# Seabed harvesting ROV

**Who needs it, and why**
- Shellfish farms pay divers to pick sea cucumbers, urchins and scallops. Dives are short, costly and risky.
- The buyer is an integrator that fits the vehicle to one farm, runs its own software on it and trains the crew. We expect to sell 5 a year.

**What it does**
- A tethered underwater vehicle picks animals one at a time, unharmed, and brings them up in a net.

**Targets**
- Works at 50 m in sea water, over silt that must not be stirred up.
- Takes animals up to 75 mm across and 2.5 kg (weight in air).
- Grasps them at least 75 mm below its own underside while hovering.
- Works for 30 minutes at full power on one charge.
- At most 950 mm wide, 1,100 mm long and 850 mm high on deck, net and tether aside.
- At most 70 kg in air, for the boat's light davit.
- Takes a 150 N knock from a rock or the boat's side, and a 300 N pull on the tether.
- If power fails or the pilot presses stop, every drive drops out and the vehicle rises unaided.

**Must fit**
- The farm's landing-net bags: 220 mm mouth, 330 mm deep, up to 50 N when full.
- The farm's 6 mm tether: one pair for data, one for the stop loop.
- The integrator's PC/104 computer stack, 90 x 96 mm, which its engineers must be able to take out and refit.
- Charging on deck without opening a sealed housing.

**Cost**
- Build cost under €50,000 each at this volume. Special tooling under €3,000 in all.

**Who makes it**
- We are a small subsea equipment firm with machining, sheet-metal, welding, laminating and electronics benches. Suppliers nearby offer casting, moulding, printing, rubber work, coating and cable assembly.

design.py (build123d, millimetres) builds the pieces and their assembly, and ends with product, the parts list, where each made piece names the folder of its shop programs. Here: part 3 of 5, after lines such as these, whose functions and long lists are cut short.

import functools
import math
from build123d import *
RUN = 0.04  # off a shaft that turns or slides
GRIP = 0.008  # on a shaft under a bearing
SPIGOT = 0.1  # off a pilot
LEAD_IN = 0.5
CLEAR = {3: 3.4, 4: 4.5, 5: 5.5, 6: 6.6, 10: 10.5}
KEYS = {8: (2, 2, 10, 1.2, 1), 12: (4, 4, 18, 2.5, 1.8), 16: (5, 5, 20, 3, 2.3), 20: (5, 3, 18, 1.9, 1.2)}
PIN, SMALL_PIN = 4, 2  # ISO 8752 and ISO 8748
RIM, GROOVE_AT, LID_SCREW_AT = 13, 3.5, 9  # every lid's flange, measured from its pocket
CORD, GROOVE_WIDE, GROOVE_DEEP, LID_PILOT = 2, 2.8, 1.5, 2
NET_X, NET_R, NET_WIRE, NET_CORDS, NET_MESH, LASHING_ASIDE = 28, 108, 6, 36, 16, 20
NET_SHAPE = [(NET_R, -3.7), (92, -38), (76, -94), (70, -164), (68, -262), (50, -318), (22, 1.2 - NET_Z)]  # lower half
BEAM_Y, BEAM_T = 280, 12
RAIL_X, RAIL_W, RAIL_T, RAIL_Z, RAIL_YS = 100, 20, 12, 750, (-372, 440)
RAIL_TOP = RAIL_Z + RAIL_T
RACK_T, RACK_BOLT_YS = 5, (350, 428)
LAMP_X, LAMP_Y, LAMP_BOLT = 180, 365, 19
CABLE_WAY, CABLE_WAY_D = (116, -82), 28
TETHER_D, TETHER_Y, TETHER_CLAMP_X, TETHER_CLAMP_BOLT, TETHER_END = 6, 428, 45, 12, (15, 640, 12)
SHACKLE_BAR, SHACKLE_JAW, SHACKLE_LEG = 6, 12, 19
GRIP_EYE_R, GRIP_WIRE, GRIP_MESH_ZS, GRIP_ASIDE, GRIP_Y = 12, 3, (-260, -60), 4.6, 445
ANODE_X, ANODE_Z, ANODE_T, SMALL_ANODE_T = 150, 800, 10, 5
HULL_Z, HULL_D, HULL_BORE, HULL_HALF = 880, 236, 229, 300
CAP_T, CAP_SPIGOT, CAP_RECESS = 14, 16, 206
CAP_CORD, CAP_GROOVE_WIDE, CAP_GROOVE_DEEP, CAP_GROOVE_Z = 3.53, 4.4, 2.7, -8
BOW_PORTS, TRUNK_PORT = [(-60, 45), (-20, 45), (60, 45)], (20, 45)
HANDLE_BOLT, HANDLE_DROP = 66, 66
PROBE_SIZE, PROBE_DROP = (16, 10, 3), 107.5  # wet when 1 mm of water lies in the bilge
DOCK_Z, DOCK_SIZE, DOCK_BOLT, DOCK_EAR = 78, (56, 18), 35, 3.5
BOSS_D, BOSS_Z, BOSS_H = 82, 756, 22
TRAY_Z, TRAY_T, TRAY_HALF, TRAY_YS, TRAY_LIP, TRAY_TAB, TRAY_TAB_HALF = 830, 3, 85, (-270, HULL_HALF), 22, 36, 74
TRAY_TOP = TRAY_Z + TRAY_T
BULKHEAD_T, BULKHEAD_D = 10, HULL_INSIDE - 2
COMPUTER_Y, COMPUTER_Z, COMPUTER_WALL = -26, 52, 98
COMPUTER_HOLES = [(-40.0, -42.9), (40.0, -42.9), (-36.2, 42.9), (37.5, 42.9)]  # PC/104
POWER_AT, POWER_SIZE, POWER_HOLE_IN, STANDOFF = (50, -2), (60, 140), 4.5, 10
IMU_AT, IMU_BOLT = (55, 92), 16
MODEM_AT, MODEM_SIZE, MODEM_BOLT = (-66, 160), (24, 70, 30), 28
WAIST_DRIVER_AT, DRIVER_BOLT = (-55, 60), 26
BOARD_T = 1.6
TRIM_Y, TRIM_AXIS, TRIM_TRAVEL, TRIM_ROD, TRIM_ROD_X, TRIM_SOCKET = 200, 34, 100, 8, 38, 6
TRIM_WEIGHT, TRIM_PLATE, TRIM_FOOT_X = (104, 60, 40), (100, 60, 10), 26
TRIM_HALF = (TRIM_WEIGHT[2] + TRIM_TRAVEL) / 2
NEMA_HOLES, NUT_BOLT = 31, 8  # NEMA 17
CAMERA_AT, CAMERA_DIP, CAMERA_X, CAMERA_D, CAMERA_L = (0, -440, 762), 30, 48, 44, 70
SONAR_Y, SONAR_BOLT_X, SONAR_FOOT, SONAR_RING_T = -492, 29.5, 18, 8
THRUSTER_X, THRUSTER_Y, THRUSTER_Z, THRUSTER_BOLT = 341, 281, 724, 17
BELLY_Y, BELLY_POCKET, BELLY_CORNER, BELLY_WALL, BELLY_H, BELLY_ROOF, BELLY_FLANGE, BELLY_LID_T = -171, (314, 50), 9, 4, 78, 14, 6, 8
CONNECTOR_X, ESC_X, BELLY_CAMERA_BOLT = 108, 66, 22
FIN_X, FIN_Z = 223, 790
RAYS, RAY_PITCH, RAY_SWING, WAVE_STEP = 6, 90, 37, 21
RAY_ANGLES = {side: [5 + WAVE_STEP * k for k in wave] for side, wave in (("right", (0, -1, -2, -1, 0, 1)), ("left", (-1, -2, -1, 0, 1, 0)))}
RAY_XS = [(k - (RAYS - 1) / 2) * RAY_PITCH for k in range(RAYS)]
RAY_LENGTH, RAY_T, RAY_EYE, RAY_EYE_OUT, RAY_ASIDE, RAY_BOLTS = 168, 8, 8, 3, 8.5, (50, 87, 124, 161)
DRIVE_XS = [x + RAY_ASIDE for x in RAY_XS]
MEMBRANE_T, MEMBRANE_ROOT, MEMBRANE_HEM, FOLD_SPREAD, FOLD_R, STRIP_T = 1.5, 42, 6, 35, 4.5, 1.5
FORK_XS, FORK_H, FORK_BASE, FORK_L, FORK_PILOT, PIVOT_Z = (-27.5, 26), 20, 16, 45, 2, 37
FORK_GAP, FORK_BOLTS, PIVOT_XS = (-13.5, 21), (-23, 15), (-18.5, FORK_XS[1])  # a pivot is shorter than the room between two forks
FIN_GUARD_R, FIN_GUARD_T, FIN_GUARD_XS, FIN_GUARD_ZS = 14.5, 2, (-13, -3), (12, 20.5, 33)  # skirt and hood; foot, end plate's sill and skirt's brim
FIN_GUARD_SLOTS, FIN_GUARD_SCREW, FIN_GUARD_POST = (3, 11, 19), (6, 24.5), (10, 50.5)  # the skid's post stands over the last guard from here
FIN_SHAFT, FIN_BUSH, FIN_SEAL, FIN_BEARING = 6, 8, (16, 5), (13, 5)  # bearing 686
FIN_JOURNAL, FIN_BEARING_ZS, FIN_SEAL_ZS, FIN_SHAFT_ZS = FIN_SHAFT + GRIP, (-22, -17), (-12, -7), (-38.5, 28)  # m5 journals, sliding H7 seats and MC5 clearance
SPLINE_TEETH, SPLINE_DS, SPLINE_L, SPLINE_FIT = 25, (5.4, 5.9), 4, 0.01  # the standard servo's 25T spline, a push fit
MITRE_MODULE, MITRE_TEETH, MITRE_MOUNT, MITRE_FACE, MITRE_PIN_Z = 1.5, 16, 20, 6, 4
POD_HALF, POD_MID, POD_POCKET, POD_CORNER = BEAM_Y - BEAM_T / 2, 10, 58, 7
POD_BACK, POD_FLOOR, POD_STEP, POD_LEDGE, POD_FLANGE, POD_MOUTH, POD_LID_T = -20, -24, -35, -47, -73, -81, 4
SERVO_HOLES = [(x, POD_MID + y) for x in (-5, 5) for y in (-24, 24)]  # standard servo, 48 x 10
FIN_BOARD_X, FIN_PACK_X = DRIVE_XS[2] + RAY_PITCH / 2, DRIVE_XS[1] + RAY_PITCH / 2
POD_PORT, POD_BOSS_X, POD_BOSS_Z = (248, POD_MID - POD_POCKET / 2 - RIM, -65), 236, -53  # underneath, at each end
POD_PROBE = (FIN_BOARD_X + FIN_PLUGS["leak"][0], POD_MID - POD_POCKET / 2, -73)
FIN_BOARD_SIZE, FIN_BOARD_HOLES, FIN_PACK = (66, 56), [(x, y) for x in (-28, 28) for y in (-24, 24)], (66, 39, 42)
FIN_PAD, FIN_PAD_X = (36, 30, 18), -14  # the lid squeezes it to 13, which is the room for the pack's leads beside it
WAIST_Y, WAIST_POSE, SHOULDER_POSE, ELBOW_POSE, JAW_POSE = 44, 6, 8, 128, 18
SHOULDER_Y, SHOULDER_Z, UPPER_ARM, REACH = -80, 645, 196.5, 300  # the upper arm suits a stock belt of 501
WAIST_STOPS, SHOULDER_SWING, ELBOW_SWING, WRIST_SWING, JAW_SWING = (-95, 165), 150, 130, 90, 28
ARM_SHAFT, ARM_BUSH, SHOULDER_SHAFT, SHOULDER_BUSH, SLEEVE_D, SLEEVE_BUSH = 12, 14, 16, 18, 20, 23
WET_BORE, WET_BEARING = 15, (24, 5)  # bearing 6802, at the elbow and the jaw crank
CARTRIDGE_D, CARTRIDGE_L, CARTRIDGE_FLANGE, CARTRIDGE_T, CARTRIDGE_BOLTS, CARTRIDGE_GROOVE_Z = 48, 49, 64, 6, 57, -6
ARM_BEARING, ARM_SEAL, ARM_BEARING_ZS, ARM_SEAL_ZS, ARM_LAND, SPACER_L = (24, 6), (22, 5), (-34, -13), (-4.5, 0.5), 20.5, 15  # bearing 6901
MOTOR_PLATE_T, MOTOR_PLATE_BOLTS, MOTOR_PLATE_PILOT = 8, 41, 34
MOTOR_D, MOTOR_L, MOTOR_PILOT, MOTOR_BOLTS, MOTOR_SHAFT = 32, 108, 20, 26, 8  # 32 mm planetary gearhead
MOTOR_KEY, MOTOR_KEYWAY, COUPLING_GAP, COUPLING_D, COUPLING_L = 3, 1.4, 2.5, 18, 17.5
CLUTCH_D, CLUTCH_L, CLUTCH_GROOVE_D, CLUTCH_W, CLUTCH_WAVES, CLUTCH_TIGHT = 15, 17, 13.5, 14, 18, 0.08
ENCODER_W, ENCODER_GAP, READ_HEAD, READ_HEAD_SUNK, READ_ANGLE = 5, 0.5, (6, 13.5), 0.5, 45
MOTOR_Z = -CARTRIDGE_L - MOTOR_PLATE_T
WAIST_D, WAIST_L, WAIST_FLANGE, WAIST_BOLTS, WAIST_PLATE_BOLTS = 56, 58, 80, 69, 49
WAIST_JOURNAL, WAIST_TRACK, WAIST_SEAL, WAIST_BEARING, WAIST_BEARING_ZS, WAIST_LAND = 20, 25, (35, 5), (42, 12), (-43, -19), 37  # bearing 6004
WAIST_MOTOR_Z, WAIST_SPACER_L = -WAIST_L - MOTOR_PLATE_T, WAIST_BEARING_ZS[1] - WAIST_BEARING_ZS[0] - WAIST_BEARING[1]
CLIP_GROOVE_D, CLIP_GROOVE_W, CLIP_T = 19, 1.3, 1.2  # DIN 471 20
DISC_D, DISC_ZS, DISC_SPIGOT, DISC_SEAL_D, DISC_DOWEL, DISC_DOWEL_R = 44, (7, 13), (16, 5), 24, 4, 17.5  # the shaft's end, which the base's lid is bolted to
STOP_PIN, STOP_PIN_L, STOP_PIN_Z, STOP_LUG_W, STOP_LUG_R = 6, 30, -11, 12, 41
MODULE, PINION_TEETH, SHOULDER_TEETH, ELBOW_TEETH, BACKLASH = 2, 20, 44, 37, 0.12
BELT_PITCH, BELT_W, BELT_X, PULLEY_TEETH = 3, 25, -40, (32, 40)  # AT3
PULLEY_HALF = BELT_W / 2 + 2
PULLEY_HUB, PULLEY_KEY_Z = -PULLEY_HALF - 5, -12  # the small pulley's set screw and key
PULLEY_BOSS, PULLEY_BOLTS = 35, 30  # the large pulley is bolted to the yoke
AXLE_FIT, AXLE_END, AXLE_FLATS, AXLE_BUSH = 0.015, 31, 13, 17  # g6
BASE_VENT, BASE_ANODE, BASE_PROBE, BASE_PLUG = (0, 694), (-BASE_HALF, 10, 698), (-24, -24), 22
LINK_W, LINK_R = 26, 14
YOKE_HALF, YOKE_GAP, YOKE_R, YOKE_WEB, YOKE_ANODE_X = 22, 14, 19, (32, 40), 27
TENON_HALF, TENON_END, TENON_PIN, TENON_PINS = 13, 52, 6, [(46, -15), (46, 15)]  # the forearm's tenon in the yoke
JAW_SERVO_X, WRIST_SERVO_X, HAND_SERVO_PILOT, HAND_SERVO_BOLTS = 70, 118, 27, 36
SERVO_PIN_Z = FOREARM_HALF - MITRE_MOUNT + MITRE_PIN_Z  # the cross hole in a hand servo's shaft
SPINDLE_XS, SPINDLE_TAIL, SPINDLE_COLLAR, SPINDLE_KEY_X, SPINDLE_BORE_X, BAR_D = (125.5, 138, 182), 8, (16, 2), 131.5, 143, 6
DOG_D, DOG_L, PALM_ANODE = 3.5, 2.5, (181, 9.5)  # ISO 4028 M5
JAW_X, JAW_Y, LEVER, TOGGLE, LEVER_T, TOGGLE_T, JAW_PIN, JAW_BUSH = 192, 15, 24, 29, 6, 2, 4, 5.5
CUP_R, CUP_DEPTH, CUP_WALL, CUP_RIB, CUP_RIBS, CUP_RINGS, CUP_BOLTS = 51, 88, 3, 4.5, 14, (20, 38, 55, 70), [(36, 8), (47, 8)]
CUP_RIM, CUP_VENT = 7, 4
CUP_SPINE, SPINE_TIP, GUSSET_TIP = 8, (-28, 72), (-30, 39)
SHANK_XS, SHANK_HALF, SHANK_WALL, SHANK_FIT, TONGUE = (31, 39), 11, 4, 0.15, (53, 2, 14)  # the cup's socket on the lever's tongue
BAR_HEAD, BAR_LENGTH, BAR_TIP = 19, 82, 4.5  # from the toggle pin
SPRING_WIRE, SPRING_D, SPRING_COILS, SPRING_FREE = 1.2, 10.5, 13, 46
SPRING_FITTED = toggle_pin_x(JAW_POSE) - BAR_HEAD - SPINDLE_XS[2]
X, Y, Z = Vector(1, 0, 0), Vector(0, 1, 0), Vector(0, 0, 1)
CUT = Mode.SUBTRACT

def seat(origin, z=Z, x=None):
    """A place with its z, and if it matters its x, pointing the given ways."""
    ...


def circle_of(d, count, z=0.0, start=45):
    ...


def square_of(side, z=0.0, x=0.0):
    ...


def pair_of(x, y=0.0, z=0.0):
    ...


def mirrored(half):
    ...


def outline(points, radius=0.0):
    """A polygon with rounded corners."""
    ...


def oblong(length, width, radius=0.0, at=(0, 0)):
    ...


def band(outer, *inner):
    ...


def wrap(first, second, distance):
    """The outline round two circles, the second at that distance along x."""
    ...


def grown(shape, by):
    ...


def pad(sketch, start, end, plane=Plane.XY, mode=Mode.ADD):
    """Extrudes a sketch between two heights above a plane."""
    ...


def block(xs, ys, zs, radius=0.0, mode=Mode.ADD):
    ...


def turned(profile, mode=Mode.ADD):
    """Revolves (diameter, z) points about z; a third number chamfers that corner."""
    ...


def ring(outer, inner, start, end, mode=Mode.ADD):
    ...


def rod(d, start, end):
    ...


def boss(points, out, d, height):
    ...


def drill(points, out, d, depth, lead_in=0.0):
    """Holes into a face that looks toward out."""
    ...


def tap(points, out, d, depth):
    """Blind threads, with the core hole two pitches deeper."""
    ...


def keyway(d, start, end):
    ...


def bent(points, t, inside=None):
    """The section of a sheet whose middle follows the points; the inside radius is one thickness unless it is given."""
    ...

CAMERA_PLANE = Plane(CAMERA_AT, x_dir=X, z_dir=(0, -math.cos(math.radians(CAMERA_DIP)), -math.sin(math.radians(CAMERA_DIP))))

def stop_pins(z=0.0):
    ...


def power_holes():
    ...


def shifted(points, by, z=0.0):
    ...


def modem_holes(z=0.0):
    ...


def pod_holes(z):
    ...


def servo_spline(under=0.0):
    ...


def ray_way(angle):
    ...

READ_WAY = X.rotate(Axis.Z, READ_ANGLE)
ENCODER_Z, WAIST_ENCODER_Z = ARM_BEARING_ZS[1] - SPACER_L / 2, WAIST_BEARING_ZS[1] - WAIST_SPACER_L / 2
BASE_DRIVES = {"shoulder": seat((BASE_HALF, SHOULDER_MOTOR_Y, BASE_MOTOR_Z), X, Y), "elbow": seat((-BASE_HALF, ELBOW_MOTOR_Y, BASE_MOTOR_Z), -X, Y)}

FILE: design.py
def make_draw_bar():
    """Its origin is the toggle pin; the push screw in its tail sets where the cups meet."""
    d = BAR_D - 2 * RUN
    with BuildPart() as part:
        turned([(0, -BAR_LENGTH), (d, -BAR_LENGTH, LEAD_IN), (d, -BAR_HEAD), (11, -BAR_HEAD), (11, BAR_TIP, 1), (0, BAR_TIP)])
        for s in (-1, 1):
            block((s * LEVER_T / 2, s * 8), (-8, 8), (2 - BAR_HEAD, BAR_TIP), mode=CUT)
        drill([(LEVER_T / 2, 0, 0)], X, JAW_PIN, LEVER_T)
        tap([(0, 0, -BAR_LENGTH)], -Z, 3, 9)
    return part.part


def make_jaw_spring():
    with BuildPart() as part:
        ring(SPRING_D, SPRING_D - 2 * SPRING_WIRE, 0, SPRING_FITTED)
    return part.part


def make_jaw_lever():
    tip, low, high = TONGUE
    with BuildPart() as part:
        pad(outline([(-5.5, -5.5), (LEVER + 5, -5.5), (LEVER + 13, low), (tip, low), (tip, high), (LEVER + 4, high), (LEVER - 6, 5.5), (-5.5, 5.5)], 5), -LEVER_T / 2, LEVER_T / 2)
        drill([(0, 0, LEVER_T / 2)], Z, JAW_BUSH, LEVER_T, 0.3)
        drill([(LEVER, 0, LEVER_T / 2)], Z, JAW_PIN, LEVER_T)
        drill(shifted(CUP_BOLTS, (0, 0), LEVER_T / 2), Z, 3, LEVER_T)
    return part.part


def make_toggle_link():
    with BuildPart() as part:
        pad(oblong(TOGGLE + 9, 9, 4.5, (TOGGLE / 2, 0)), 0, TOGGLE_T)
        drill([(0, 0, TOGGLE_T), (TOGGLE, 0, TOGGLE_T)], Z, JAW_PIN, TOGGLE_T)
    return part.part


def cup_dome(depth):
    """What lies deeper than this under the cup's skin."""
    with BuildPart(mode=Mode.PRIVATE) as dome:
        with BuildSketch(Plane.XZ):
            Ellipse(CUP_R - depth, CUP_DEPTH - depth)
            with Locations((CUP_VENT, 0)):
                Rectangle(CUP_R, CUP_DEPTH, align=(Align.MIN, Align.MIN), mode=Mode.INTERSECT)
        revolve(axis=Axis.Z)
    return dome.part


def make_cage_cup():
    """Its own z runs from the mouth to the crown; the shank points to -x."""
    pivot, bay = JAW_X - REACH, math.radians(360 / CUP_RIBS)
    (entry, sill, tip), (low, high) = (pivot + x for x in (*SHANK_XS, TONGUE[0])), (JAW_Y + y for y in TONGUE[1:])
    with BuildPart() as bars:
        with PolarLocations(0, CUP_RIBS // 2, angular_range=180):
            Box(3 * CUP_R, CUP_RIB, 3 * CUP_DEPTH)
        for start, end in ((0, CUP_RIM), *((z - CUP_RIB / 2, z + CUP_RIB / 2) for z in CUP_RINGS), (CUP_DEPTH - CUP_RIM, CUP_DEPTH + 1)):
            ring(3 * CUP_R - 10, 0, start, end)
        pad(outline([(0, 0), *((-2 * CUP_R, s * 2 * CUP_R * math.tan(bay)) for s in (-1, 1))]), 0, CUP_RINGS[1])  # the bays beside the shank are closed
    with BuildPart() as root:  # a spine, and a gusset to each side, spread the shank's load over the bars
        inside = -CUP_R / 3
        pad(outline([(entry, low), (sill, low - SHANK_WALL), (tip + 1, CUP_RIM), (tip + 1, 2), (inside, 2), (inside, CUP_RINGS[1] + 6), (entry, high + SHANK_WALL)]), -SHANK_HALF, SHANK_HALF, Plane.XZ)
        pad(outline([(sill + SHANK_WALL, high), (inside, high), (inside, SPINE_TIP[1]), SPINE_TIP]), -CUP_SPINE / 2, CUP_SPINE / 2, Plane.XZ)
        pad(outline([(x, y) for y, x in mirrored([(SHANK_HALF - 1, sill + 1), GUSSET_TIP[::-1], (-inside, inside)])]), low - CUP_RIB / 2, low + CUP_RIB / 2)
    with BuildPart() as part:
        add(cup_dome(0))
        add(bars.part, mode=Mode.INTERSECT)
        add(root.part)
        add(cup_dome(CUP_WALL), mode=CUT)
        ring(2 * CUP_R - CUP_WALL, 2 * (CUP_R - CUP_RIM), 0, CUP_RIM)
        for end, floor in ((tip + LEAD_IN, low - SHANK_FIT), (sill, 0)):
            block((entry, end), (-LEVER_T / 2 - 2 * SHANK_FIT, LEVER_T / 2), (floor, high + SHANK_FIT), mode=CUT)
        drill([(pivot + x, SHANK_HALF, JAW_Y + y) for x, y in CUP_BOLTS], Y, CLEAR[3], SHANK_HALF)
    return part.part


# ================================================================ Circuit boards
def make_power_board():
    with BuildPart() as part:
        pad(oblong(*POWER_SIZE), 0, BOARD_T)
        drill(shifted(power_holes(), (0, 0), BOARD_T), Z, 3.2, BOARD_T)
    return part.part


def make_fin_board():
    with BuildPart() as part:
        pad(oblong(*FIN_BOARD_SIZE), 0, BOARD_T)
        drill(shifted(FIN_BOARD_HOLES, (0, 0), BOARD_T), Z, 3.2, BOARD_T)
    return part.part


# ================================================================ Bought parts
HEAD = {3: 5.5, 4: 7, 5: 8.5, 6: 10, 10: 16}
SOCKET = {3: 2.5, 4: 3, 5: 4, 6: 5, 10: 8}
WASHER_T, WIDE_WASHER_T = 1.6, 1.2
NUT = {3: (5.5, 2.4, 4), 4: (7, 3.2, 5), 5: (8, 4.7, 6.2), 6: (10, 5.2, 7)}


def hexagon(across, start, end, mode=Mode.ADD):
    pad(outline([p[:2] for p in circle_of(across / math.cos(math.pi / 6), 6, start=0)]), start, end, mode=mode)


def make_screw(d, length):
    with BuildPart() as part:
        turned([(0, -length), (d, -length, 0.12 * d), (d, 0), (HEAD[d], 0), (HEAD[d], d, 0.1 * d), (0, d)])
        hexagon(SOCKET[d], 0.45 * d, d, CUT)
    return part.part


def make_button_screw(d, length):
    with BuildPart() as part:
        turned([(0, -length), (d, -length, 0.12 * d), (d, 0), (1.9 * d, 0), (1.9 * d, 0.08 * d), (1.72 * d, 0.22 * d), (0.8 * d, 0.55 * d), (0, 0.55 * d)])
        hexagon(0.6 * d, 0.2 * d, d, CUT)
    return part.part


def make_set_screw(d, length):
    with BuildPart() as part:
        turned([(0, -length), (d, -length, 0.12 * d), (d, 0), (0, 0)])
        hexagon(d / 2, -0.4 * length, 0, CUT)
    return part.part


def make_dog_screw():
    """Its origin is the root of its dog point."""
    with BuildPart() as part:
        turned([(0, -DOG_L), (DOG_D - RUN, -DOG_L, 0.2), (DOG_D - RUN, 0), (5, 0, 0.4), (5, 8 - DOG_L), (0, 8 - DOG_L)])
        hexagon(2.5, 3, 8, CUT)
    return part.part


def make_shoulder_screw(length):
    grip = length + 0.2
    with BuildPart() as part:
        turned([(0, -grip - 5), (3, -grip - 5, 0.3), (3, -grip), (JAW_PIN - RUN, -grip), (JAW_PIN - RUN, 0), (7, 0), (7, 3, 0.3), (0, 3)])
        hexagon(2, 1.2, 3, CUT)
    return part.part


def make_tenon_screw():
    grip = YOKE_HALF + TENON_HALF
    with BuildPart() as part:
        turned([(0, -grip - 8), (5, -grip - 8, LEAD_IN), (5, -grip), (TENON_PIN - AXLE_FIT, -grip), (TENON_PIN - AXLE_FIT, 0), (10, 0), (10, 4.5, LEAD_IN), (0, 4.5)])
        hexagon(3, 2, 4.5, CUT)
    return part.part


def make_nut(d):
    across, body, height = NUT[d]
    with BuildPart() as part:
        hexagon(across, 0, body)
        turned([(0, body), (0.94 * across, body), (0.8 * across, height), (0, height)])
        drill([(0, 0, height)], Z, d, height)
    return part.part


def make_ring(outer, inner, height):
    """Washer, bearing ring or stand-off."""
    with BuildPart() as part:
        ring(outer, inner, 0, height)
    return part.part


def make_wet_bearing(inner):
    """One of its two rings."""
    outer, width = WET_BEARING
    middle = (outer + WET_BORE) / 2
    with BuildPart() as part:
        ring(*((middle - 1.2, WET_BORE) if inner else (outer, middle + 1.2)), 0, width)
        with Locations((0, 0, width / 2)):
            Torus(middle / 2, 1.2 if inner else 1.25, mode=Mode.ADD if inner else CUT)
    return part.part


def make_insert():
    with BuildPart() as part:
        ring(5, 4, -6, 0)
    return part.part


def make_clinch_nut(d, shank, body, height):
    with BuildPart() as part:
        turned([(d, -0.9), (shank, -0.9), (shank, 0), (body, 0), (body, height), (d, height)])
    return part.part


def make_spring_pin(d, bore, length):
    with BuildPart() as part:
        turned([(bore, -length / 2), (d, -length / 2, 0.3), (d, length / 2, 0.3), (bore, length / 2)])
    return part.part


def make_dowel(d, length):
    with BuildPart() as part:
        turned([(0, 0), (d, 0, 0.1 * d), (d, length, 0.1 * d), (0, length)])
    return part.part


def make_circlip():
    with BuildPart() as part:
        ring(CLIP_GROOVE_D + 5.2, CLIP_GROOVE_D, -CLIP_T, 0)
        block((0, CLIP_GROOVE_D), (-1, 1), (-CLIP_T, 0), mode=CUT)
    return part.part


def make_tolerance_ring():
    """A split band of spring strip, which presses on sleeve and cup."""
    wave, inner, outer = (CLUTCH_D - CLUTCH_GROOVE_D) / 2 - 0.1, CLUTCH_GROOVE_D - CLUTCH_TIGHT, CLUTCH_D + CLUTCH_TIGHT
    with BuildPart() as part:
        ring(inner + 0.5, inner, -CLUTCH_W / 2, CLUTCH_W / 2)
        turned([(inner, 0.5 - CLUTCH_W / 2), (outer, 2 - CLUTCH_W / 2), (outer, CLUTCH_W / 2 - 2), (inner, CLUTCH_W / 2 - 0.5)])
        with PolarLocations(CLUTCH_D / 2, CLUTCH_WAVES):
            Box(wave, 1, CLUTCH_W, mode=CUT)
        block((-CLUTCH_D, 0), (-0.3, 0.3), (-CLUTCH_W, CLUTCH_W), mode=CUT)
    return part.part


def make_encoder_ring(bore, cartridge):
    with BuildPart() as part:
        ring(cartridge - 2 * (READ_HEAD_SUNK + READ_HEAD[1] + ENCODER_GAP), bore + RUN, -ENCODER_W / 2, ENCODER_W / 2)
    return part.part


def make_read_head():
    """Its origin is its back, which holds the socket for its lead."""
    with BuildPart() as part:
        rod(READ_HEAD[0], -READ_HEAD[1], 0)
        pad(oblong(3.6, 2.4), -3, 0, mode=CUT)
    return part.part


def make_key(shaft):
    width, height, length, *_ = KEYS[shaft]
    with BuildPart() as part:
        pad(oblong(length, width, width / 2), 0, height)
    return part.part


def make_bush(bore, outer, flange, length):
    with BuildPart() as part:
        turned([(bore + 0.02, 1 - length, 0.3), (outer, 1 - length, 0.3), (outer, 0), (flange, 0), (flange, 0.95), (bore + 0.02, 0.95, 0.3)])
    return part.part


def make_lip_seal(shaft, outer, width):
    with BuildPart() as part:
        turned([(shaft + 2.8, 0), (outer, 0, 0.3), (outer, width), (outer - 2.6, width), (outer - 2.6, 1.4), (shaft + 3, 1.4), (shaft + 2.4, width - 0.5), (shaft + 0.8, width - 0.5), (shaft - 0.3, width - 1.5)])
    return part.part


def make_o_ring(bore, cord):
    with BuildPart() as part:
        Torus((bore + cord) / 2, cord / 2)
    return part.part


def make_lid_seal(pocket):
    """An O-ring as it lies in a lid's groove."""
    path = grown(pocket, GROOVE_AT).face().outer_wire()
    with BuildPart() as part:
        with BuildSketch(Plane(path @ 0, z_dir=path % 0)):
            Circle(CORD / 2)
        sweep(path=path)
    return part.part


def make_eye_bolt():
    with BuildPart() as part:
        turned([(0, -13), (8, -13, 1), (8, 0), (20, 0), (20, 3), (13, 7), (0, 7)])
        with Locations(seat((0, 0, 19), X)):
            Torus(14, 4)
    return part.part


def make_penetrator(bore=6.4, height=18, thread=10):
    """Also the outside of the switch, the valve, the depth sensor and the connectors."""
    with BuildPart() as part:
        turned([(0, -8), (thread, -8, LEAD_IN), (thread, 0), (thread + 4, 0), (thread + 4, height, 1), (0, height)])
        hexagon(thread + 6, 0, 6)
        if bore:
            drill([(0, 0, height)], Z, bore, height + 8)
    return part.part


def make_screw_plug():
    with BuildPart() as part:
        turned([(0, -12), (BASE_PLUG, -12, 1), (BASE_PLUG, 0), (BASE_PLUG + 5, 0), (BASE_PLUG + 5, 4, LEAD_IN), (0, 4)])
        hexagon(10, -3.5, 4, CUT)
    return part.part


def make_handle():
    with BuildPart() as part:
        pad(bent(mirrored([(-HANDLE_BOLT - 8, 2), (11 - HANDLE_BOLT, 2), (11 - HANDLE_BOLT, 34)]), 4), -9, 9, Plane.XZ)
        drill(pair_of(HANDLE_BOLT, 0, 4), Z, CLEAR[5], 4)
    return part.part


def dock_half(start, end):
    pad(oblong(*DOCK_SIZE, 2), start, end)
    pad(oblong(2 * DOCK_BOLT + 8, DOCK_SIZE[1], 2), 0, DOCK_EAR)
    drill(pair_of(DOCK_BOLT, 0, DOCK_EAR), Z, CLEAR[3], DOCK_EAR)


def make_dock_socket():
    with BuildPart() as part:
        dock_half(0, CAP_SPIGOT)
        pad(oblong(DOCK_SIZE[0] - 5, DOCK_SIZE[1] - 5, 2), CAP_SPIGOT - 8, CAP_SPIGOT, mode=CUT)
    return part.part


def make_dock_plug():
    with BuildPart() as part:
        dock_half(-BULKHEAD_T, 0)
        pad(oblong(DOCK_SIZE[0] - 6, DOCK_SIZE[1] - 6, 2), 0, DOCK_EAR + 7)
    return part.part


def make_anode(d, height, screw):
    with BuildPart() as part:
        turned([(CLEAR[screw], 0), (d, 0), (d - 0.6 * height, height), (CLEAR[screw], height)])
    return part.part


def make_strip_anode():
    with BuildPart() as part:
        pad(oblong(32, 18, 2), 0, SMALL_ANODE_T)
        drill([(0, 0, SMALL_ANODE_T)], Z, CLEAR[3], SMALL_ANODE_T)
    return part.part


def make_tether_clamp():
    with BuildPart() as part:
        pad(oblong(2 * TETHER_CLAMP_BOLT + 14, 22, 3), 0, 11)
        drill([(0, 11, 5.5)], Y, TETHER_D, 22)
        drill(pair_of(TETHER_CLAMP_BOLT, 0, 11), Z, CLEAR[5], 11)
    return part.part


def make_shackle():
    """Its origin is the middle of its pin, which stands along z; the bow points to +y."""
    r = (SHACKLE_JAW + SHACKLE_BAR) / 2
    with BuildPart() as part:
        with BuildLine(Plane.YZ) as bow:
            Line((0, r), (SHACKLE_LEG, r))
            ThreePointArc((SHACKLE_LEG, r), (SHACKLE_LEG + r, 0), (SHACKLE_LEG, -r))
            Line((SHACKLE_LEG, -r), (0, -r))
        with BuildSketch(Plane((0, 0, r), z_dir=Y)):
            Circle(SHACKLE_BAR / 2 - 0.1)
        sweep(path=bow.line)
        for s in (-1, 1):
            boss([(0, 0, s * SHACKLE_JAW / 2)], Z * s, 2 * SHACKLE_BAR, SHACKLE_BAR)
        drill([(0, 0, 2 * r)], Z, SHACKLE_BAR, 4 * r)
    return part.part


def make_shackle_pin():
    end = SHACKLE_JAW / 2 + SHACKLE_BAR
    with BuildPart() as part:
        turned([(0, -end), (SHACKLE_BAR, -end, LEAD_IN), (SHACKLE_BAR, end), (10, end), (10, end + 4, LEAD_IN), (0, end + 4)])
        hexagon(4, end + 1, end + 4, CUT)
    return part.part


def make_tether_grip():
    """Its origin is the middle of its eye."""
    with BuildPart() as part:
        with Locations(seat((0, 0, 0), Y)):
            Torus(GRIP_EYE_R, GRIP_WIRE / 2)
        boss([(0, 0, -GRIP_EYE_R)], -Z, 2 * GRIP_WIRE, 10)
        boss([(0, 0, -GRIP_EYE_R - 5)], -Z, GRIP_WIRE, -GRIP_MESH_ZS[1])
        mouth_at, length = [(0, GRIP_ASIDE, GRIP_MESH_ZS[1])], GRIP_MESH_ZS[1] - GRIP_MESH_ZS[0]
        boss(mouth_at, -Z, TETHER_D + 2, length)
        drill(mouth_at, Z, TETHER_D, length)
    return part.part


def make_grommet():
    half, d = BEAM_T / 2, CABLE_WAY_D
    with BuildPart() as part:
        turned([(d - 5, -half - 1.5), (d + 3, -half - 1.5), (d + 3, -half), (d, -half), (d, half), (d + 3, half), (d + 3, half + 1.5), (d - 5, half + 1.5)])
    return part.part

def make_cable_tie():
    """Round the upper arm and the cable on its side."""
    bundle = outline(mirrored([(LINK_R, -LINK_W / 2), (LINK_R, LINK_W / 2), (2, LINK_W / 2 + 4.4)]))
    with BuildPart() as part:
        pad(band(grown(bundle, 1), bundle), -1.8, 1.8, Plane.YZ)
    return part.part


def make_tether_plug():
    with BuildPart() as part:
        turned([(0, 0), (10, 0), (20, -22), (20, -45), (24, -45), (24, -70, 1), (0, -70)])
    return part.part


def make_net():
    cord = 2.4
    line = Wire.make_polygon(NET_SHAPE, close=False)
    rows = round(line.length / NET_MESH)
    with BuildPart() as strand:
        pad(outline([*((r + cord / 2, z) for r, z in NET_SHAPE), *((r - cord / 2, z) for r, z in NET_SHAPE[::-1])]), -cord / 2, cord / 2, Plane.XZ)
        boss([(NET_R, -cord / 2, 0)], Y, NET_WIRE + 3, cord)
        drill([(NET_R, cord / 2, 0)], Y, NET_WIRE + 0.1, cord)
    with BuildPart() as part:
        for p in (line @ (k / rows) for k in range(1, rows + 1)):
            ring(2 * p.X + 1.3 * cord, 2 * p.X - 1.3 * cord, p.Y - cord / 2, p.Y + cord / 2)
        with PolarLocations(0, NET_CORDS, 180 / NET_CORDS):
            add(strand.part)
        with Locations((0, 0, NET_SHAPE[-1][1])), PolarLocations(0, 4, angular_range=180):
            Box(2 * NET_SHAPE[-1][0], cord, cord)  # closes the cod end
    return part.part


def make_band(first, second, distance, t, width):
    """A belt or a lashing."""
    with BuildPart() as part:
        pad(band(wrap(first + t, second + t, distance), wrap(first, second, distance)), -width / 2, width / 2)
    return part.part


def pulley_radius(teeth):
    return teeth * BELT_PITCH / math.pi / 2 - 0.2


def pulley(teeth, bore, flange):
    d, half, lane = 2 * pulley_radius(teeth), PULLEY_HALF, BELT_W / 2 + 0.5
    turned([(bore, -half), (d + flange, -half), (d + flange, -lane), (d, -lane), (d, lane), (d + flange, lane), (d + flange, half), (bore, half)])
    with PolarLocations(d / 2, teeth):
        Box(2, 1.6, 2 * lane, mode=CUT)


def make_small_pulley():
    with BuildPart() as part:
        pulley(PULLEY_TEETH[0], SLEEVE_D, 5)
        turned([(SLEEVE_D, PULLEY_HUB - 5, 0.3), (30, PULLEY_HUB - 5, LEAD_IN), (30, -PULLEY_HALF), (SLEEVE_D, -PULLEY_HALF)])
        keyway(SLEEVE_D, PULLEY_HUB - 5, PULLEY_HALF)
        drill([(0, 15, PULLEY_HUB)], Y, 4, 15)
    return part.part


def make_large_pulley():
    """A bearing under each edge of the belt takes its pull to the elbow shaft; six screws take the torque to the yoke."""
    face = -YOKE_HALF - BELT_X
    with BuildPart() as part:
        pulley(PULLEY_TEETH[1], WET_BEARING[0] - 3, 3)
        ring(PULLEY_BOSS, WET_BEARING[0] - 3, PULLEY_HALF, face)
        for z, way, depth in ((face, Z, face - PULLEY_HALF + WET_BEARING[1]), (-PULLEY_HALF, -Z, WET_BEARING[1])):
            drill([(0, 0, z)], way, WET_BEARING[0] - GRIP, depth, 0.3)
        drill(circle_of(PULLEY_BOLTS, 6, face, 0), Z, CLEAR[3], face + PULLEY_HALF)
    return part.part


def mitre_gear(bore):
    """Its back is on z = 0; the teeth stand a quarter pitch off x, so that two alike mesh."""
    m, pitch, c = MITRE_MODULE, MITRE_MODULE * MITRE_TEETH / 2, math.sqrt(0.5)
    cone, apex = pitch / c, Vector(0, 0, MITRE_MOUNT)
    base = cone * math.cos(math.radians(20))
    involute = lambda r: math.tan(math.acos(min(base / r, 1))) - math.acos(min(base / r, 1))
    flank = [(r, (math.pi * m / 2 - BACKLASH) / (2 * cone) + involute(cone) - involute(r)) for r in (cone - 1.6 * m, base, cone, cone + m)]
    heel = [Vector(pitch + (r * math.cos(a) - cone) * c, r * math.sin(a), MITRE_MOUNT - pitch + (r * math.cos(a) - cone) * c) for r, a in flank + [(r, -a) for r, a in flank[::-1]]]
    tooth = Solid.make_loft([Wire.make_polygon([apex + (p - apex) * f for p in heel]) for f in (1, 1 - MITRE_FACE / cone)], ruled=True)
    with BuildPart(mode=Mode.PRIVATE) as gear:
        turned([(bore, 0, 0.3), (16, 0, 0.3), (16, 5.2), (21.6, 6.5), (13.6, 11.5), (bore, 11.5, 0.3)])
        with PolarLocations(0, MITRE_TEETH, 90 / MITRE_TEETH):
            add(tooth)
    return gear.part


def make_mitre_gear():
    with BuildPart() as part:
        add(mitre_gear(FIN_SHAFT))
        drill([(8, 0, MITRE_PIN_Z)], X, SMALL_PIN, 16)
    return part.part


def make_wrist_gear():
    with BuildPart() as part:
        add(mitre_gear(SPINDLE_TAIL))
        keyway(SPINDLE_TAIL, 0, MITRE_MOUNT)
        drill([(0, 12, MITRE_PIN_Z)], Y, 4, 12)
    return part.part


def make_fin_servo():
    with BuildPart() as part:
        pad(oblong(20, 40, 1.5, (0, POD_MID)), POD_LEDGE - 30, POD_LEDGE + 8)
        pad(oblong(19, 54, 1.5, (0, POD_MID)), POD_LEDGE - 2.5, POD_LEDGE)
        drill(shifted(SERVO_HOLES, (0, 0), POD_LEDGE), Z, CLEAR[3], 2.5)
        drill([(0, 0, POD_LEDGE + 8)], Z, 6, 6)
    return part.part


def make_fin_servo_output():
    case = POD_LEDGE + 8
    with BuildPart() as part:
        boss([(0, 0, case)], -Z, SPLINE_DS[1] + RUN, 5.9)
        pad(outline(servo_spline(SPLINE_FIT)), case, FIN_SHAFT_ZS[0] + SPLINE_L)
    return part.part


def make_gear_motor():
    with BuildPart() as part:
        turned([(0, -MOTOR_L), (30, -MOTOR_L, 1), (30, -56), (MOTOR_D, -56), (MOTOR_D, 0, 0.3), (MOTOR_PILOT - RUN, 0), (MOTOR_PILOT - RUN, 2), (MOTOR_SHAFT + 0.1, 2), (MOTOR_SHAFT + 0.1, -15), (0, -15)])
        drill(circle_of(MOTOR_BOLTS, 4), Z, 3, 6.5)
    return part.part


def make_gear_motor_output():
    with BuildPart() as part:
        rod(MOTOR_SHAFT - 0.02, -14.9, COUPLING_GAP + COUPLING_L - 0.3)
        pad(oblong(MOTOR_KEY - 0.02, 16, MOTOR_KEY / 2, (0, 11)), 0, MOTOR_SHAFT / 2 + 1.2, Plane.YZ)
    return part.part


def make_output_shaft(d, start, end):
    with BuildPart() as part:
        rod(d - 0.02, start, end)
        drill([(d / 2, 0, SERVO_PIN_Z)], X, SMALL_PIN, d)
    return part.part


def make_hand_servo():
    with BuildPart() as part:
        turned([(0, -52), (42, -52), (42, 0), (HAND_SERVO_PILOT - SPIGOT, 0), (HAND_SERVO_PILOT - SPIGOT, 1.5), (0, 1.5)])
        fillet(part.edges().group_by(Axis.Z)[0], 8)
        pad(oblong(44, 44, 4), -4, 0)
        drill(square_of(HAND_SERVO_BOLTS), Z, CLEAR[3], 4)
        drill([(0, 0, 1.5)], Z, FIN_SHAFT + 0.1, 11.5)
    return part.part


def make_thruster():
    with BuildPart() as part:
        turned([(0, -14), (14, -14, 1), (14, 0), (48, 0, 1), (48, 74), (20, 92), (5.1, 92), (5.1, 80), (0, 80)])
        turned([(60, 78), (68, 78, 1.5), (70, 96), (66, 114), (60, 122, 1.5), (55, 122), (55, 98)])
        with Locations((0, 0, 83)), PolarLocations(22, 4, 45):
            Box(20, 3, 8)
        drill(circle_of(2 * THRUSTER_BOLT, 4), -Z, 4, 8)
    return part.part


def make_propeller():
    blade = Solid.make_loft([Wire.make_rect(chord, 1.4, Plane((r, 0, 104), x_dir=ray_way(90 - lean), z_dir=X)) for r, chord, lean in ((6, 14, 55), (17, 20, 34), (24.5, 17, 24))])
    with BuildPart() as part:
        turned([(0, 80.1), (5, 80.1), (5, 92.5), (20, 92.5), (20, 113), (8, 122), (0, 122)])
        with PolarLocations(0, 3):
            add(blade)
    return part.part


def make_left_hand_propeller():
    right = make_propeller()
    with BuildPart() as part:
        add(right)
        mirror(about=Plane.XZ, mode=Mode.REPLACE)
    return part.part


def make_lamp():
    with BuildPart() as part:
        turned([(0, 10), (13, 10), (13, 0), (86, 0, 10), (80, -60), (64, -124, 2), (54, -124), (52, -120), (0, -120)])
        drill(pair_of(LAMP_BOLT), Z, 5, 10)
    return part.part


def make_nose_camera():
    with BuildPart() as part:
        turned([(0, -16), (10, -16, LEAD_IN), (10, 0), (CAMERA_D, 0, 2), (CAMERA_D, CAMERA_L, 2), (32, CAMERA_L), (30, CAMERA_L - 3), (0, CAMERA_L - 3)])
    return part.part


def make_camera_nut():
    with BuildPart() as part:
        hexagon(16, 0, 5)
        drill([(0, 0, 5)], Z, 10, 5)
    return part.part


def make_sonar():
    with BuildPart() as part:
        turned([(0, 0), (68, 0), (68, SONAR_FOOT), (48.6, SONAR_FOOT), (48.6, 32), (38, 84), (0, 84)])
        fillet(part.edges().group_by(Axis.Z)[-1], 7)
        drill(pair_of(SONAR_BOLT_X, 0, SONAR_FOOT), Z, CLEAR[4], SONAR_FOOT)
    return part.part


def make_belly_camera():
    with BuildPart() as part:
        pad(oblong(2 * BELLY_CAMERA_BOLT + 8, 30, 2), 0, 4)
        pad(oblong(30, 30, 2), 0, 40)
        boss([(0, 0, 40)], Z, 24, 29)
        drill(pair_of(BELLY_CAMERA_BOLT, 0, 4), Z, CLEAR[3], 4)
    return part.part


def make_trunk_connector():
    with BuildPart() as part:
        turned([(0, -12), (20, -12, 1), (20, 0), (46, 0), (46, 52, 4), (30, 52), (30, 90), (22, 100), (0, 100)])
    return part.part


def make_controller():
    """A motor controller in its case."""
    with BuildPart() as part:
        pad(oblong(40, 2 * DRIVER_BOLT + 8, 2), 0, 4)
        pad(oblong(40, 2 * DRIVER_BOLT - 9, 2), 0, 18)
        drill([(0, s * DRIVER_BOLT, 4) for s in (-1, 1)], Z, CLEAR[3], 4)
    return part.part


def make_computer():
    """PC/104 stack: supply, processor and serial cards on 15.24 spacers."""
    with BuildPart() as part:
        boss(shifted(COMPUTER_HOLES, (0, 0)), Z, 6, 44)
        for k in range(3):
            pad(oblong(90, 96), 8 + k * 16.84, 9.6 + k * 16.84)
            pad(oblong(56, 60), 9.6 + k * 16.84, 19 + k * 16.84)
        drill(shifted(COMPUTER_HOLES, (0, 0)), -Z, 3, 7)
    return part.part


def make_imu():
    with BuildPart() as part:
        pad(oblong(40, 36, 3), 0, 22)
        drill(pair_of(IMU_BOLT), -Z, 3, 7)
    return part.part


def make_modem():
    with BuildPart() as part:
        pad(oblong(*MODEM_SIZE[:2], 2), 0, MODEM_SIZE[2])
        drill(modem_holes(), -Z, 3, 7)
    return part.part


def make_brick(length, width, height, radius=3):
    """A battery pack, a pad or a probe."""
    with BuildPart() as part:
        pad(oblong(length, height, radius, (0, height / 2)), -width / 2, width / 2, Plane.XZ)
    return part.part


def make_trim_motor():
    with BuildPart() as part:
        pad(oblong(42, 42, 4), -40, 0)
        boss([(0, 0, 0)], Z, 22, 2)
        drill([(0, 0, 2)], Z, 8.1, 22)
        drill(square_of(NEMA_HOLES), Z, 3, 5)
    return part.part


def make_trim_screw():
    with BuildPart() as part:
        rod(8, -19.9, 2 * TRIM_HALF + 2 * TRIM_PLATE[2] - 4)
    return part.part


def make_trim_nut():
    with BuildPart() as part:
        turned([(8.1, -12), (10.2, -12), (10.2, 0), (22, 0), (22, 3.5), (8.1, 3.5)])
        drill(pair_of(NUT_BOLT, 0, 3.5), Z, CLEAR[3], 3.5)
    return part.part


# ================================================================ Where each copy sits, and the order of assembly
# Every screw and set screw that runs in metal takes thread locker, the push screw the strong grade; the nuts have locking inserts.
# The anodising is masked under anodes and screw heads, so that the screws bond the tube to its caps, and pods, rails and belly box to the beams.
PLACES, BODIES, JOINS, ORDER = {}, {"frame": []}, [], []
JOINTS, COUPLES, DRIVES, LOOPS, SLINGS, STOPS = [], [], [], [], [], []


def spot(place, point=(0, 0, 0)):
    return [round(v, 4) for v in (place * Pos(*point)).position]


def heading(place, way=Z):
    return [round(v, 6) for v in (place * Pos(*way)).position - place.position]


def join(firsts, seconds, how):
    JOINS.extend([a, b, how] for a, b in zip(firsts, seconds * len(firsts)))


def hinge(name, on, place, axis=Z, swing=None, moves=None):
    JOINTS.append({"name": name, "type": "hinge", "on": on, "moves": moves or name, "at": spot(place), "axis": heading(place, axis), **({"range": list(swing)} if swing else {})})


def copies(name, piece):
    return [place * piece for place in PLACES[name]]


class Unit:
    """A group that is built on the bench, step by step."""

    def __init__(self, name, body="frame"):
        self.name, self.body, self.steps = name, body, []

    def place(self, piece, places, body=None):
        names = []
        for k, place in enumerate(places):
            PLACES.setdefault(piece, []).append(place)
            names.append(f"{piece}-{len(PLACES[piece])}")
            BODIES.setdefault(body[k] if isinstance(body, list) else body or self.body, []).append(names[-1])
        return names

    def fit(self, piece, places, body=None, way=Z, travel=60, mate=None, **words):
        """Each copy comes in along its own way. mate: the other part of a bought unit, and its body."""
        places = places if isinstance(places, list) else [places]
        parts, batches = [self.place(name, places, owner) for name, owner in ((piece, body), *([mate] if mate else []))], {}
        for place, names in zip(places, zip(*parts)):
            batches.setdefault((*heading(place, way), names if mate else None), []).extend(names)
        for key, names in batches.items():
            self.steps.append({"put": names, **(words or ({"from": list(key[:3]), "travel": travel} if self.steps else {}))})
        return parts if mate else parts[0]

    def screw(self, piece, place, points, out=Z, body=None, travel=45):
        return self.fit(piece, [place * seat(p, out) for p in points], body, travel=travel)

    def pin(self, piece, places, body, hubs, shafts):
        pins = self.fit(piece, places, body, travel=35)
        join(pins, hubs, "press")
        join(pins, shafts, "press")

    def key(self, piece, place, shaft, z, body=None):
        self.fit(piece, place * seat((shaft / 2 - KEYS[shaft][3], 0, z), X, Z), body, travel=8)

    def anode(self, piece, place, body=None):
        screw, height = ("Screw M6x16", ANODE_T) if piece == "Anode" else ("Button screw M3x10", SMALL_ANODE_T)
        self.fit(piece, place, body, travel=20)
        self.screw(screw, place, [(0, 0, height)], body=body, travel=20)

    def mount(self, unit, way=Z, travel=60, **words):
        ORDER.append({"group": unit.name, "steps": unit.steps})
        self.steps.append({"put": [f"@{unit.name}"], **(words or {"from": list(way), "travel": travel})})


HOME = Location()
SIDES = {"right": 1, "left": -1}
PODS = {side: seat((s * FIN_X, 0, FIN_Z), X * s, Y * s) for side, s in SIDES.items()}
BOW, STERN = seat((0, -HULL_HALF, HULL_Z), -Y, X), seat((0, HULL_HALF, HULL_Z), Y, -X)
TRIM = seat((0, TRIM_Y, TRAY_TOP + TRIM_AXIS), Y, -X)
COMPUTER = seat((TRAY_T - TRAY_HALF, COMPUTER_Y, TRAY_Z + COMPUTER_Z), X, Z)
BELLY = seat((0, BELLY_Y, RAIL_Z), -Z, X)
WAIST = Pos(0, WAIST_Y, 0) * Rot(0, 0, WAIST_POSE)
WAIST_WALL = Pos(0, WAIST_Y, 0) * Rot(0, 0, sum(WAIST_STOPS) / 2 - 90) * seat((0, 0, BOSS_Z), -Z)  # its x points between the stop pins
CARTRIDGES = {name: WAIST * BASE_DRIVES[name] * Rot(0, 0, turn) for name, turn in (("shoulder", 0), ("elbow", -90))}  # their read heads look up and aft
SHOULDER = WAIST * seat((0, SHOULDER_Y, SHOULDER_Z), X, Y)
IDLER = SHOULDER * Rot(0, 0, 180)
UPPER = SHOULDER * Rot(0, 0, -SHOULDER_POSE)
FORE = UPPER * Pos(UPPER_ARM, 0, 0) * Rot(0, 0, -ELBOW_POSE)
HAND = FORE * Rot(90, 0, 0)
THRUSTERS = {f"{side} {end}": seat((s * THRUSTER_X, y, THRUSTER_Z), Z, X * s) for side, s in SIDES.items() for end, y in (("bow", -THRUSTER_Y), ("stern", THRUSTER_Y))}
NOSE_CAMERAS = [Location(CAMERA_PLANE) * Pos(*p) for p in pair_of(CAMERA_X, 0, -CAMERA_L)]
BUNDLES = [seat((-146, -410, 632), (3, 0, 5), Y), seat((102, -412, 668), Z, Y)]  # where the slack under each cheek is tied
SHACKLE = Pos(0, TETHER_Y, RAIL_TOP + RACK_T + 2 * WASHER_T - SHACKLE_JAW / 2)
TETHER_GRIP = Pos(0, GRIP_Y, SHACKLE.position.Z - SHACKLE_JAW / 2 - 0.1 + GRIP_WIRE / 2 - GRIP_EYE_R)
CROSS_PIN = seat((0, 0, 0), X)


def pod_port(side, aft):
    return PODS[side] * seat((aft * SIDES[side] * POD_PORT[0], *POD_PORT[1:]), -Y)


def fin_unit(side):
    unit, pod, angles = Unit(f"{side} fin"), PODS[side], RAY_ANGLES[side]
    rays, shafts = ([f"{side} {word} {k + 1}" for k in range(RAYS)] for word in ("ray", "servo"))
    stations = [pod * Pos(x, 0, 0) for x in DRIVE_XS]
    spun = [at * Rot(0, 0, 90 - a) for at, a in zip(stations, angles)]
    pivots = [at * seat((0, 0, PIVOT_Z), -X, Y) * Rot(0, 0, a) for at, a in zip(stations, angles)]
    blades = [at * Pos(0, 0, RAY_ASIDE) * Rot(0, 0, -90) for at in pivots]
    case = unit.fit("Fin pod", pod)
    spindles = []
    for at, shaft in zip(spun, shafts):
        spindle = Unit(f"{shaft} shaft")
        spindles += spindle.fit("Ray shaft", at, shaft)
        for z in FIN_BEARING_ZS:
            join(spindle.fit("Fin bearing", at * Pos(0, 0, z), mate=("Fin bearing race", shaft))[1], spindles[-1:], "press")
        unit.mount(spindle, heading(pod))
    for z in FIN_SEAL_ZS:  # with grease between the two
        join(unit.fit("Fin lip seal", [at * Pos(0, 0, z) for at in stations]), case, "press")
    forks = unit.fit("Ray fork", stations)
    join(unit.fit("Long bush 6", [at * Pos(0, 0, FORK_BASE) for at in stations]), forks, "press")
    unit.screw("Screw M4x25", pod, [(x + bolt, 0, FORK_BASE) for x in DRIVE_XS for bolt in FORK_BOLTS], travel=70)
    driving, driven = [at * Pos(0, 0, PIVOT_Z - MITRE_MOUNT) for at in spun], [at * Pos(0, 0, -MITRE_MOUNT) for at in pivots]
    pinions = unit.fit("Mitre gear", driving, shafts)
    unit.pin("Coiled pin", [at * Pos(0, 0, MITRE_PIN_Z) * CROSS_PIN for at in driving], shafts, pinions, spindles)
    for s, x in zip((-1, 1), FORK_GAP):
        join(unit.fit("Bush 6", [at * seat((x, 0, PIVOT_Z), X * -s) for at in stations], path=[heading(pod, X * -s * 8), heading(pod, Z * 30)]), forks, "press")
    outward = {"from": heading(pod), "travel": 40}
    gears, eyes = unit.place("Ray gear", driven, rays), unit.place("Ray", blades, rays)
    for at, ray, gear, eye in zip(pivots, rays, gears, eyes):
        unit.steps += [{"put": [gear], **outward}, {"put": [eye], **outward}]
        pivot = unit.fit("Ray pivot", at, ray, path=[heading(pod, X * RAY_PITCH / 2), heading(pod, Z * 30)])
        unit.pin("Coiled pin", [at * Pos(0, 0, z) * CROSS_PIN for z in (MITRE_PIN_Z - MITRE_MOUNT, RAY_ASIDE)], ray, [gear, eye], pivot)
    for piece, places in (("Fin guard", stations[:-1]), ("End fin guard", stations[-1:])):
        unit.fit(piece, places, path=[heading(pod, X * 40), heading(pod, Z * 60)])
    unit.screw("Button screw M3x8", pod, [(x + FORK_XS[1] + FIN_GUARD_T, s * FIN_GUARD_SCREW[0], FIN_GUARD_SCREW[1]) for x in DRIVE_XS for s in (-1, 1)], X, travel=25)
    unit.fit("Fin hem", blades[0] * seat((0, -MEMBRANE_T, 0), Y), rays[0])
    for k, (a, b) in enumerate(zip(angles, angles[1:])):
        panel = unit.fit(f"{'Rising' if b > a else 'Falling'} fin panel", pod * Pos(RAY_XS[k] + RAY_PITCH / 2, 0, PIVOT_Z) * Rot(-(a + b) / 2, 0, 0), rays[k + (b > a)], Y, 100)
        SLINGS.append([*panel, rays[k], rays[k + 1]])
    unit.fit("Fin hem", blades[-1] * seat((0, 0, 0), Y), rays[-1])
    unit.fit("Ray strip", [at * seat((0, MEMBRANE_T, 0), Y) for at in blades], rays, travel=20)
    for at, ray in zip(blades, rays):
        unit.screw("Button screw M3x8", at, [(r, MEMBRANE_T + STRIP_T, 0) for r in RAY_BOLTS], Y, ray, 20)
    for at, turn, pivot, angle, ray, shaft, pinion, gear in zip(stations, spun, pivots, angles, rays, shafts, pinions, gears):
        servo = unit.place("Fin servo", [at]) + unit.place("Fin servo output", [turn], shaft)
        unit.steps.append({"put": servo, "from": heading(pod, -Z), "travel": 70})
        hinge(ray, "frame", pivot, swing=(-RAY_SWING - angle, RAY_SWING - angle))
        hinge(shaft, "frame", turn)
        COUPLES.append({"follows": shaft, "drive": ray, "ratio": -1, "between": [pinion, gear]})
        DRIVES.append({"joint": ray, "by": servo, "rated": 1.2, "peak": 3, "speed": 400})  # the water asks 0.4 N m at 30 degrees and 0.9 Hz
    unit.screw("Screw M3x8", pod, [p for x in DRIVE_XS for p in shifted(SERVO_HOLES, (x, 0), POD_LEDGE - 2.5)], -Z)  # each servo has centred itself on its spline
    unit.fit("Fin board", pod * seat((FIN_BOARD_X, POD_MID, POD_LEDGE), -Z))
    unit.screw("Screw M3x8", pod, shifted(FIN_BOARD_HOLES, (FIN_BOARD_X, POD_MID), POD_LEDGE - BOARD_T), -Z)
    pack = unit.fit("Fin pack", pod * seat((FIN_PACK_X, POD_MID, POD_FLOOR), -Z))
    join(pack, case, "glue")  # hook-and-loop tape, which lets go; the lid's pad holds the pack down
    join(unit.fit("Fin pack pad", pod * seat((FIN_PACK_X + FIN_PAD_X, POD_MID, POD_FLOOR - FIN_PACK[2]), -Z)), pack, "glue")
    join(unit.fit("Leak probe", pod * seat(POD_PROBE, Y), way=Y), case, "glue")
    unit.fit("Pod O-ring", pod * Pos(0, 0, POD_MOUTH - GROOVE_DEEP / 2), way=-Z)
    unit.fit("Pod lid", pod * Pos(0, 0, POD_MOUTH), way=-Z)
    unit.screw("Screw M3x12", pod, pod_holes(POD_MOUTH - POD_LID_T), -Z)
    unit.fit("Connector", pod_port(side, 1))
    unit.fit("Vent plug", pod_port(side, -1))
    return unit


def motor_unit(name, face, spun, plate, fixed, moving):
    unit = Unit(name, fixed)
    motor = unit.place("Gear motor", [face]) + unit.place("Gear motor output", [spun], moving)
    unit.steps.append({"put": motor})
    unit.fit(plate, face)
    unit.screw("Screw M3x10", face, circle_of(MOTOR_BOLTS, 4, MOTOR_PLATE_T - 3.5))
    return unit, motor


def shaft_unit(name, piece, spun, motor_z, clutch, body):
    """A drive shaft with its slip clutch pressed in; the slip torque is tried with a torque wrench."""
    unit, core, at = Unit(f"{name} shaft", body), Unit(f"{name} clutch", body), spun * Pos(0, 0, motor_z + COUPLING_GAP + COUPLING_L - CLUTCH_L)
    shaft, sleeve = unit.fit(piece, spun), core.fit("Clutch sleeve", at)
    join(sleeve + shaft, core.fit(clutch, at * Pos(0, 0, CLUTCH_L / 2), travel=20), "press")
    unit.mount(core, heading(spun, -Z), 30)
    return unit, shaft


def read_head(wall, cartridge, z):
    """Set to its gap in thread locker, it lies just under the cartridge's skin and passes the wall's bore; its lead is plugged in afterwards."""
    return wall * seat(READ_WAY * (cartridge / 2 - READ_HEAD_SUNK) + Z * z, READ_WAY)


def drive_unit(name, spun, moving):
    """Gear motor, clutch, shaft, two bearings, encoder and two lip seals in a cartridge that goes into its wall from outside."""
    wall = CARTRIDGES[name]
    face = wall * Pos(0, 0, MOTOR_Z)
    spindle, shaft = shaft_unit(f"{name} pinion", "Pinion shaft", spun, MOTOR_Z, "Light tolerance ring" if name == "elbow" else "Tolerance ring", moving)
    bearing = lambda z: join(spindle.fit("Arm bearing", wall * Pos(0, 0, z), "arm base", travel=80, mate=("Arm bearing race", moving))[1], shaft, "press")
    bearing(ARM_BEARING_ZS[0])
    join(spindle.fit("Encoder ring", spun * Pos(0, 0, ENCODER_Z)), shaft, "glue")  # retaining compound
    spindle.fit("Bearing spacer", wall * Pos(0, 0, ARM_BEARING_ZS[1] - SPACER_L), "arm base", travel=90)
    bearing(ARM_BEARING_ZS[1])
    unit, motor = motor_unit(f"{name} drive", face, spun * Pos(0, 0, MOTOR_Z), "Motor plate", "arm base", moving)
    unit.fit("Bearing spacer", wall * Pos(0, 0, ARM_BEARING_ZS[0] - SPACER_L))
    unit.mount(spindle, heading(wall))
    housing = unit.fit("Cartridge", wall, travel=90)  # slides over the outer rings, which the spacers hold against its shoulder
    unit.fit("Read head", read_head(wall, CARTRIDGE_D, ENCODER_Z), travel=20)
    unit.screw("Screw M3x16", face, circle_of(MOTOR_PLATE_BOLTS, 4, 0, 0), -Z, travel=130)
    join([unit.fit("Arm lip seal", wall * Pos(0, 0, z))[0] for z in ARM_SEAL_ZS], housing, "press")
    unit.fit("Cartridge O-ring", wall * Pos(0, 0, CARTRIDGE_GROOVE_Z), way=-Z, travel=170)
    return unit, motor


def waist_unit():
    unit, wall, spun = Unit("waist drive"), WAIST_WALL, WAIST * seat((0, 0, BOSS_Z), -Z)
    face, (upper, lower) = wall * Pos(0, 0, WAIST_MOTOR_Z), WAIST_BEARING_ZS
    housing = unit.fit("Waist cartridge", wall)
    pins = unit.screw("Stop pin", wall, stop_pins(STOP_PIN_Z))
    join(pins + [unit.fit("Waist lip seal", wall * Pos(0, 0, z))[0] for z in ARM_SEAL_ZS], housing, "press")
    spindle, shaft = shaft_unit("waist", "Waist shaft", spun, WAIST_MOTOR_Z, "Tolerance ring", "arm base")
    unit.mount(spindle, heading(wall), 90)
    join(unit.screw("Dowel", spun, [(DISC_DOWEL_R, 0, DISC_ZS[0] + 1)], body="arm base"), shaft, "press")
    bearing = lambda z: join(unit.fit("Waist bearing", wall * Pos(0, 0, z), way=-Z, mate=("Waist bearing race", "arm base"))[1], shaft, "press")
    bearing(lower)
    join(unit.fit("Waist encoder ring", spun * Pos(0, 0, WAIST_ENCODER_Z), "arm base", -Z), shaft, "glue")  # retaining compound
    unit.fit("Waist spacer", wall * Pos(0, 0, lower - WAIST_SPACER_L), way=-Z)
    unit.fit("Read head", read_head(wall, WAIST_D, WAIST_ENCODER_Z), travel=20)
    bearing(upper)
    join(unit.fit("Circlip", spun * Pos(0, 0, upper), "arm base", -Z), shaft, "snap")
    drive, motor = motor_unit("waist motor", face, spun * Pos(0, 0, WAIST_MOTOR_Z), "Waist motor plate", "frame", "arm base")
    unit.mount(drive, Z)
    unit.screw("Screw M3x16", face, circle_of(WAIST_PLATE_BOLTS, 4, 0, 0), -Z, travel=130)
    unit.fit("Waist O-ring", wall * Pos(0, 0, CARTRIDGE_GROOVE_Z), way=-Z, travel=180)
    hinge("waist", "frame", wall, -Z, [at - WAIST_POSE for at in WAIST_STOPS], "arm base")  # the controller stops 5 degrees short of the pins
    STOPS.extend({"joint": "waist", "at": at - WAIST_POSE, "between": ["Base lid-1", pin]} for at, pin in zip(WAIST_STOPS, pins))
    DRIVES.append({"joint": "waist", "by": motor, "rated": 8, "peak": 12, "speed": 45})
    return unit


def bow_unit():
    unit = Unit("bow cap")
    cap = unit.fit("Bow cap", BOW)
    unit.screw("Connector", BOW, shifted(BOW_PORTS, (0, 0), CAP_T))
    unit.screw("Bow trunk connector", BOW, [(*TRUNK_PORT, CAP_T)])
    unit.anode("Anode", BOW * Pos(0, 0, CAP_T))
    unit.screw("Dock socket", BOW, [(0, DOCK_Z, 0)], -Z)
    unit.screw("Screw M3x10", BOW, pair_of(DOCK_BOLT, DOCK_Z, -DOCK_EAR), -Z)
    join(unit.screw("Leak probe", BOW, [(0, -PROBE_DROP, -CAP_SPIGOT)], -Z), cap, "glue")
    unit.fit("Cap O-ring", BOW * Pos(0, 0, CAP_GROOVE_Z), way=-Z)
    return unit
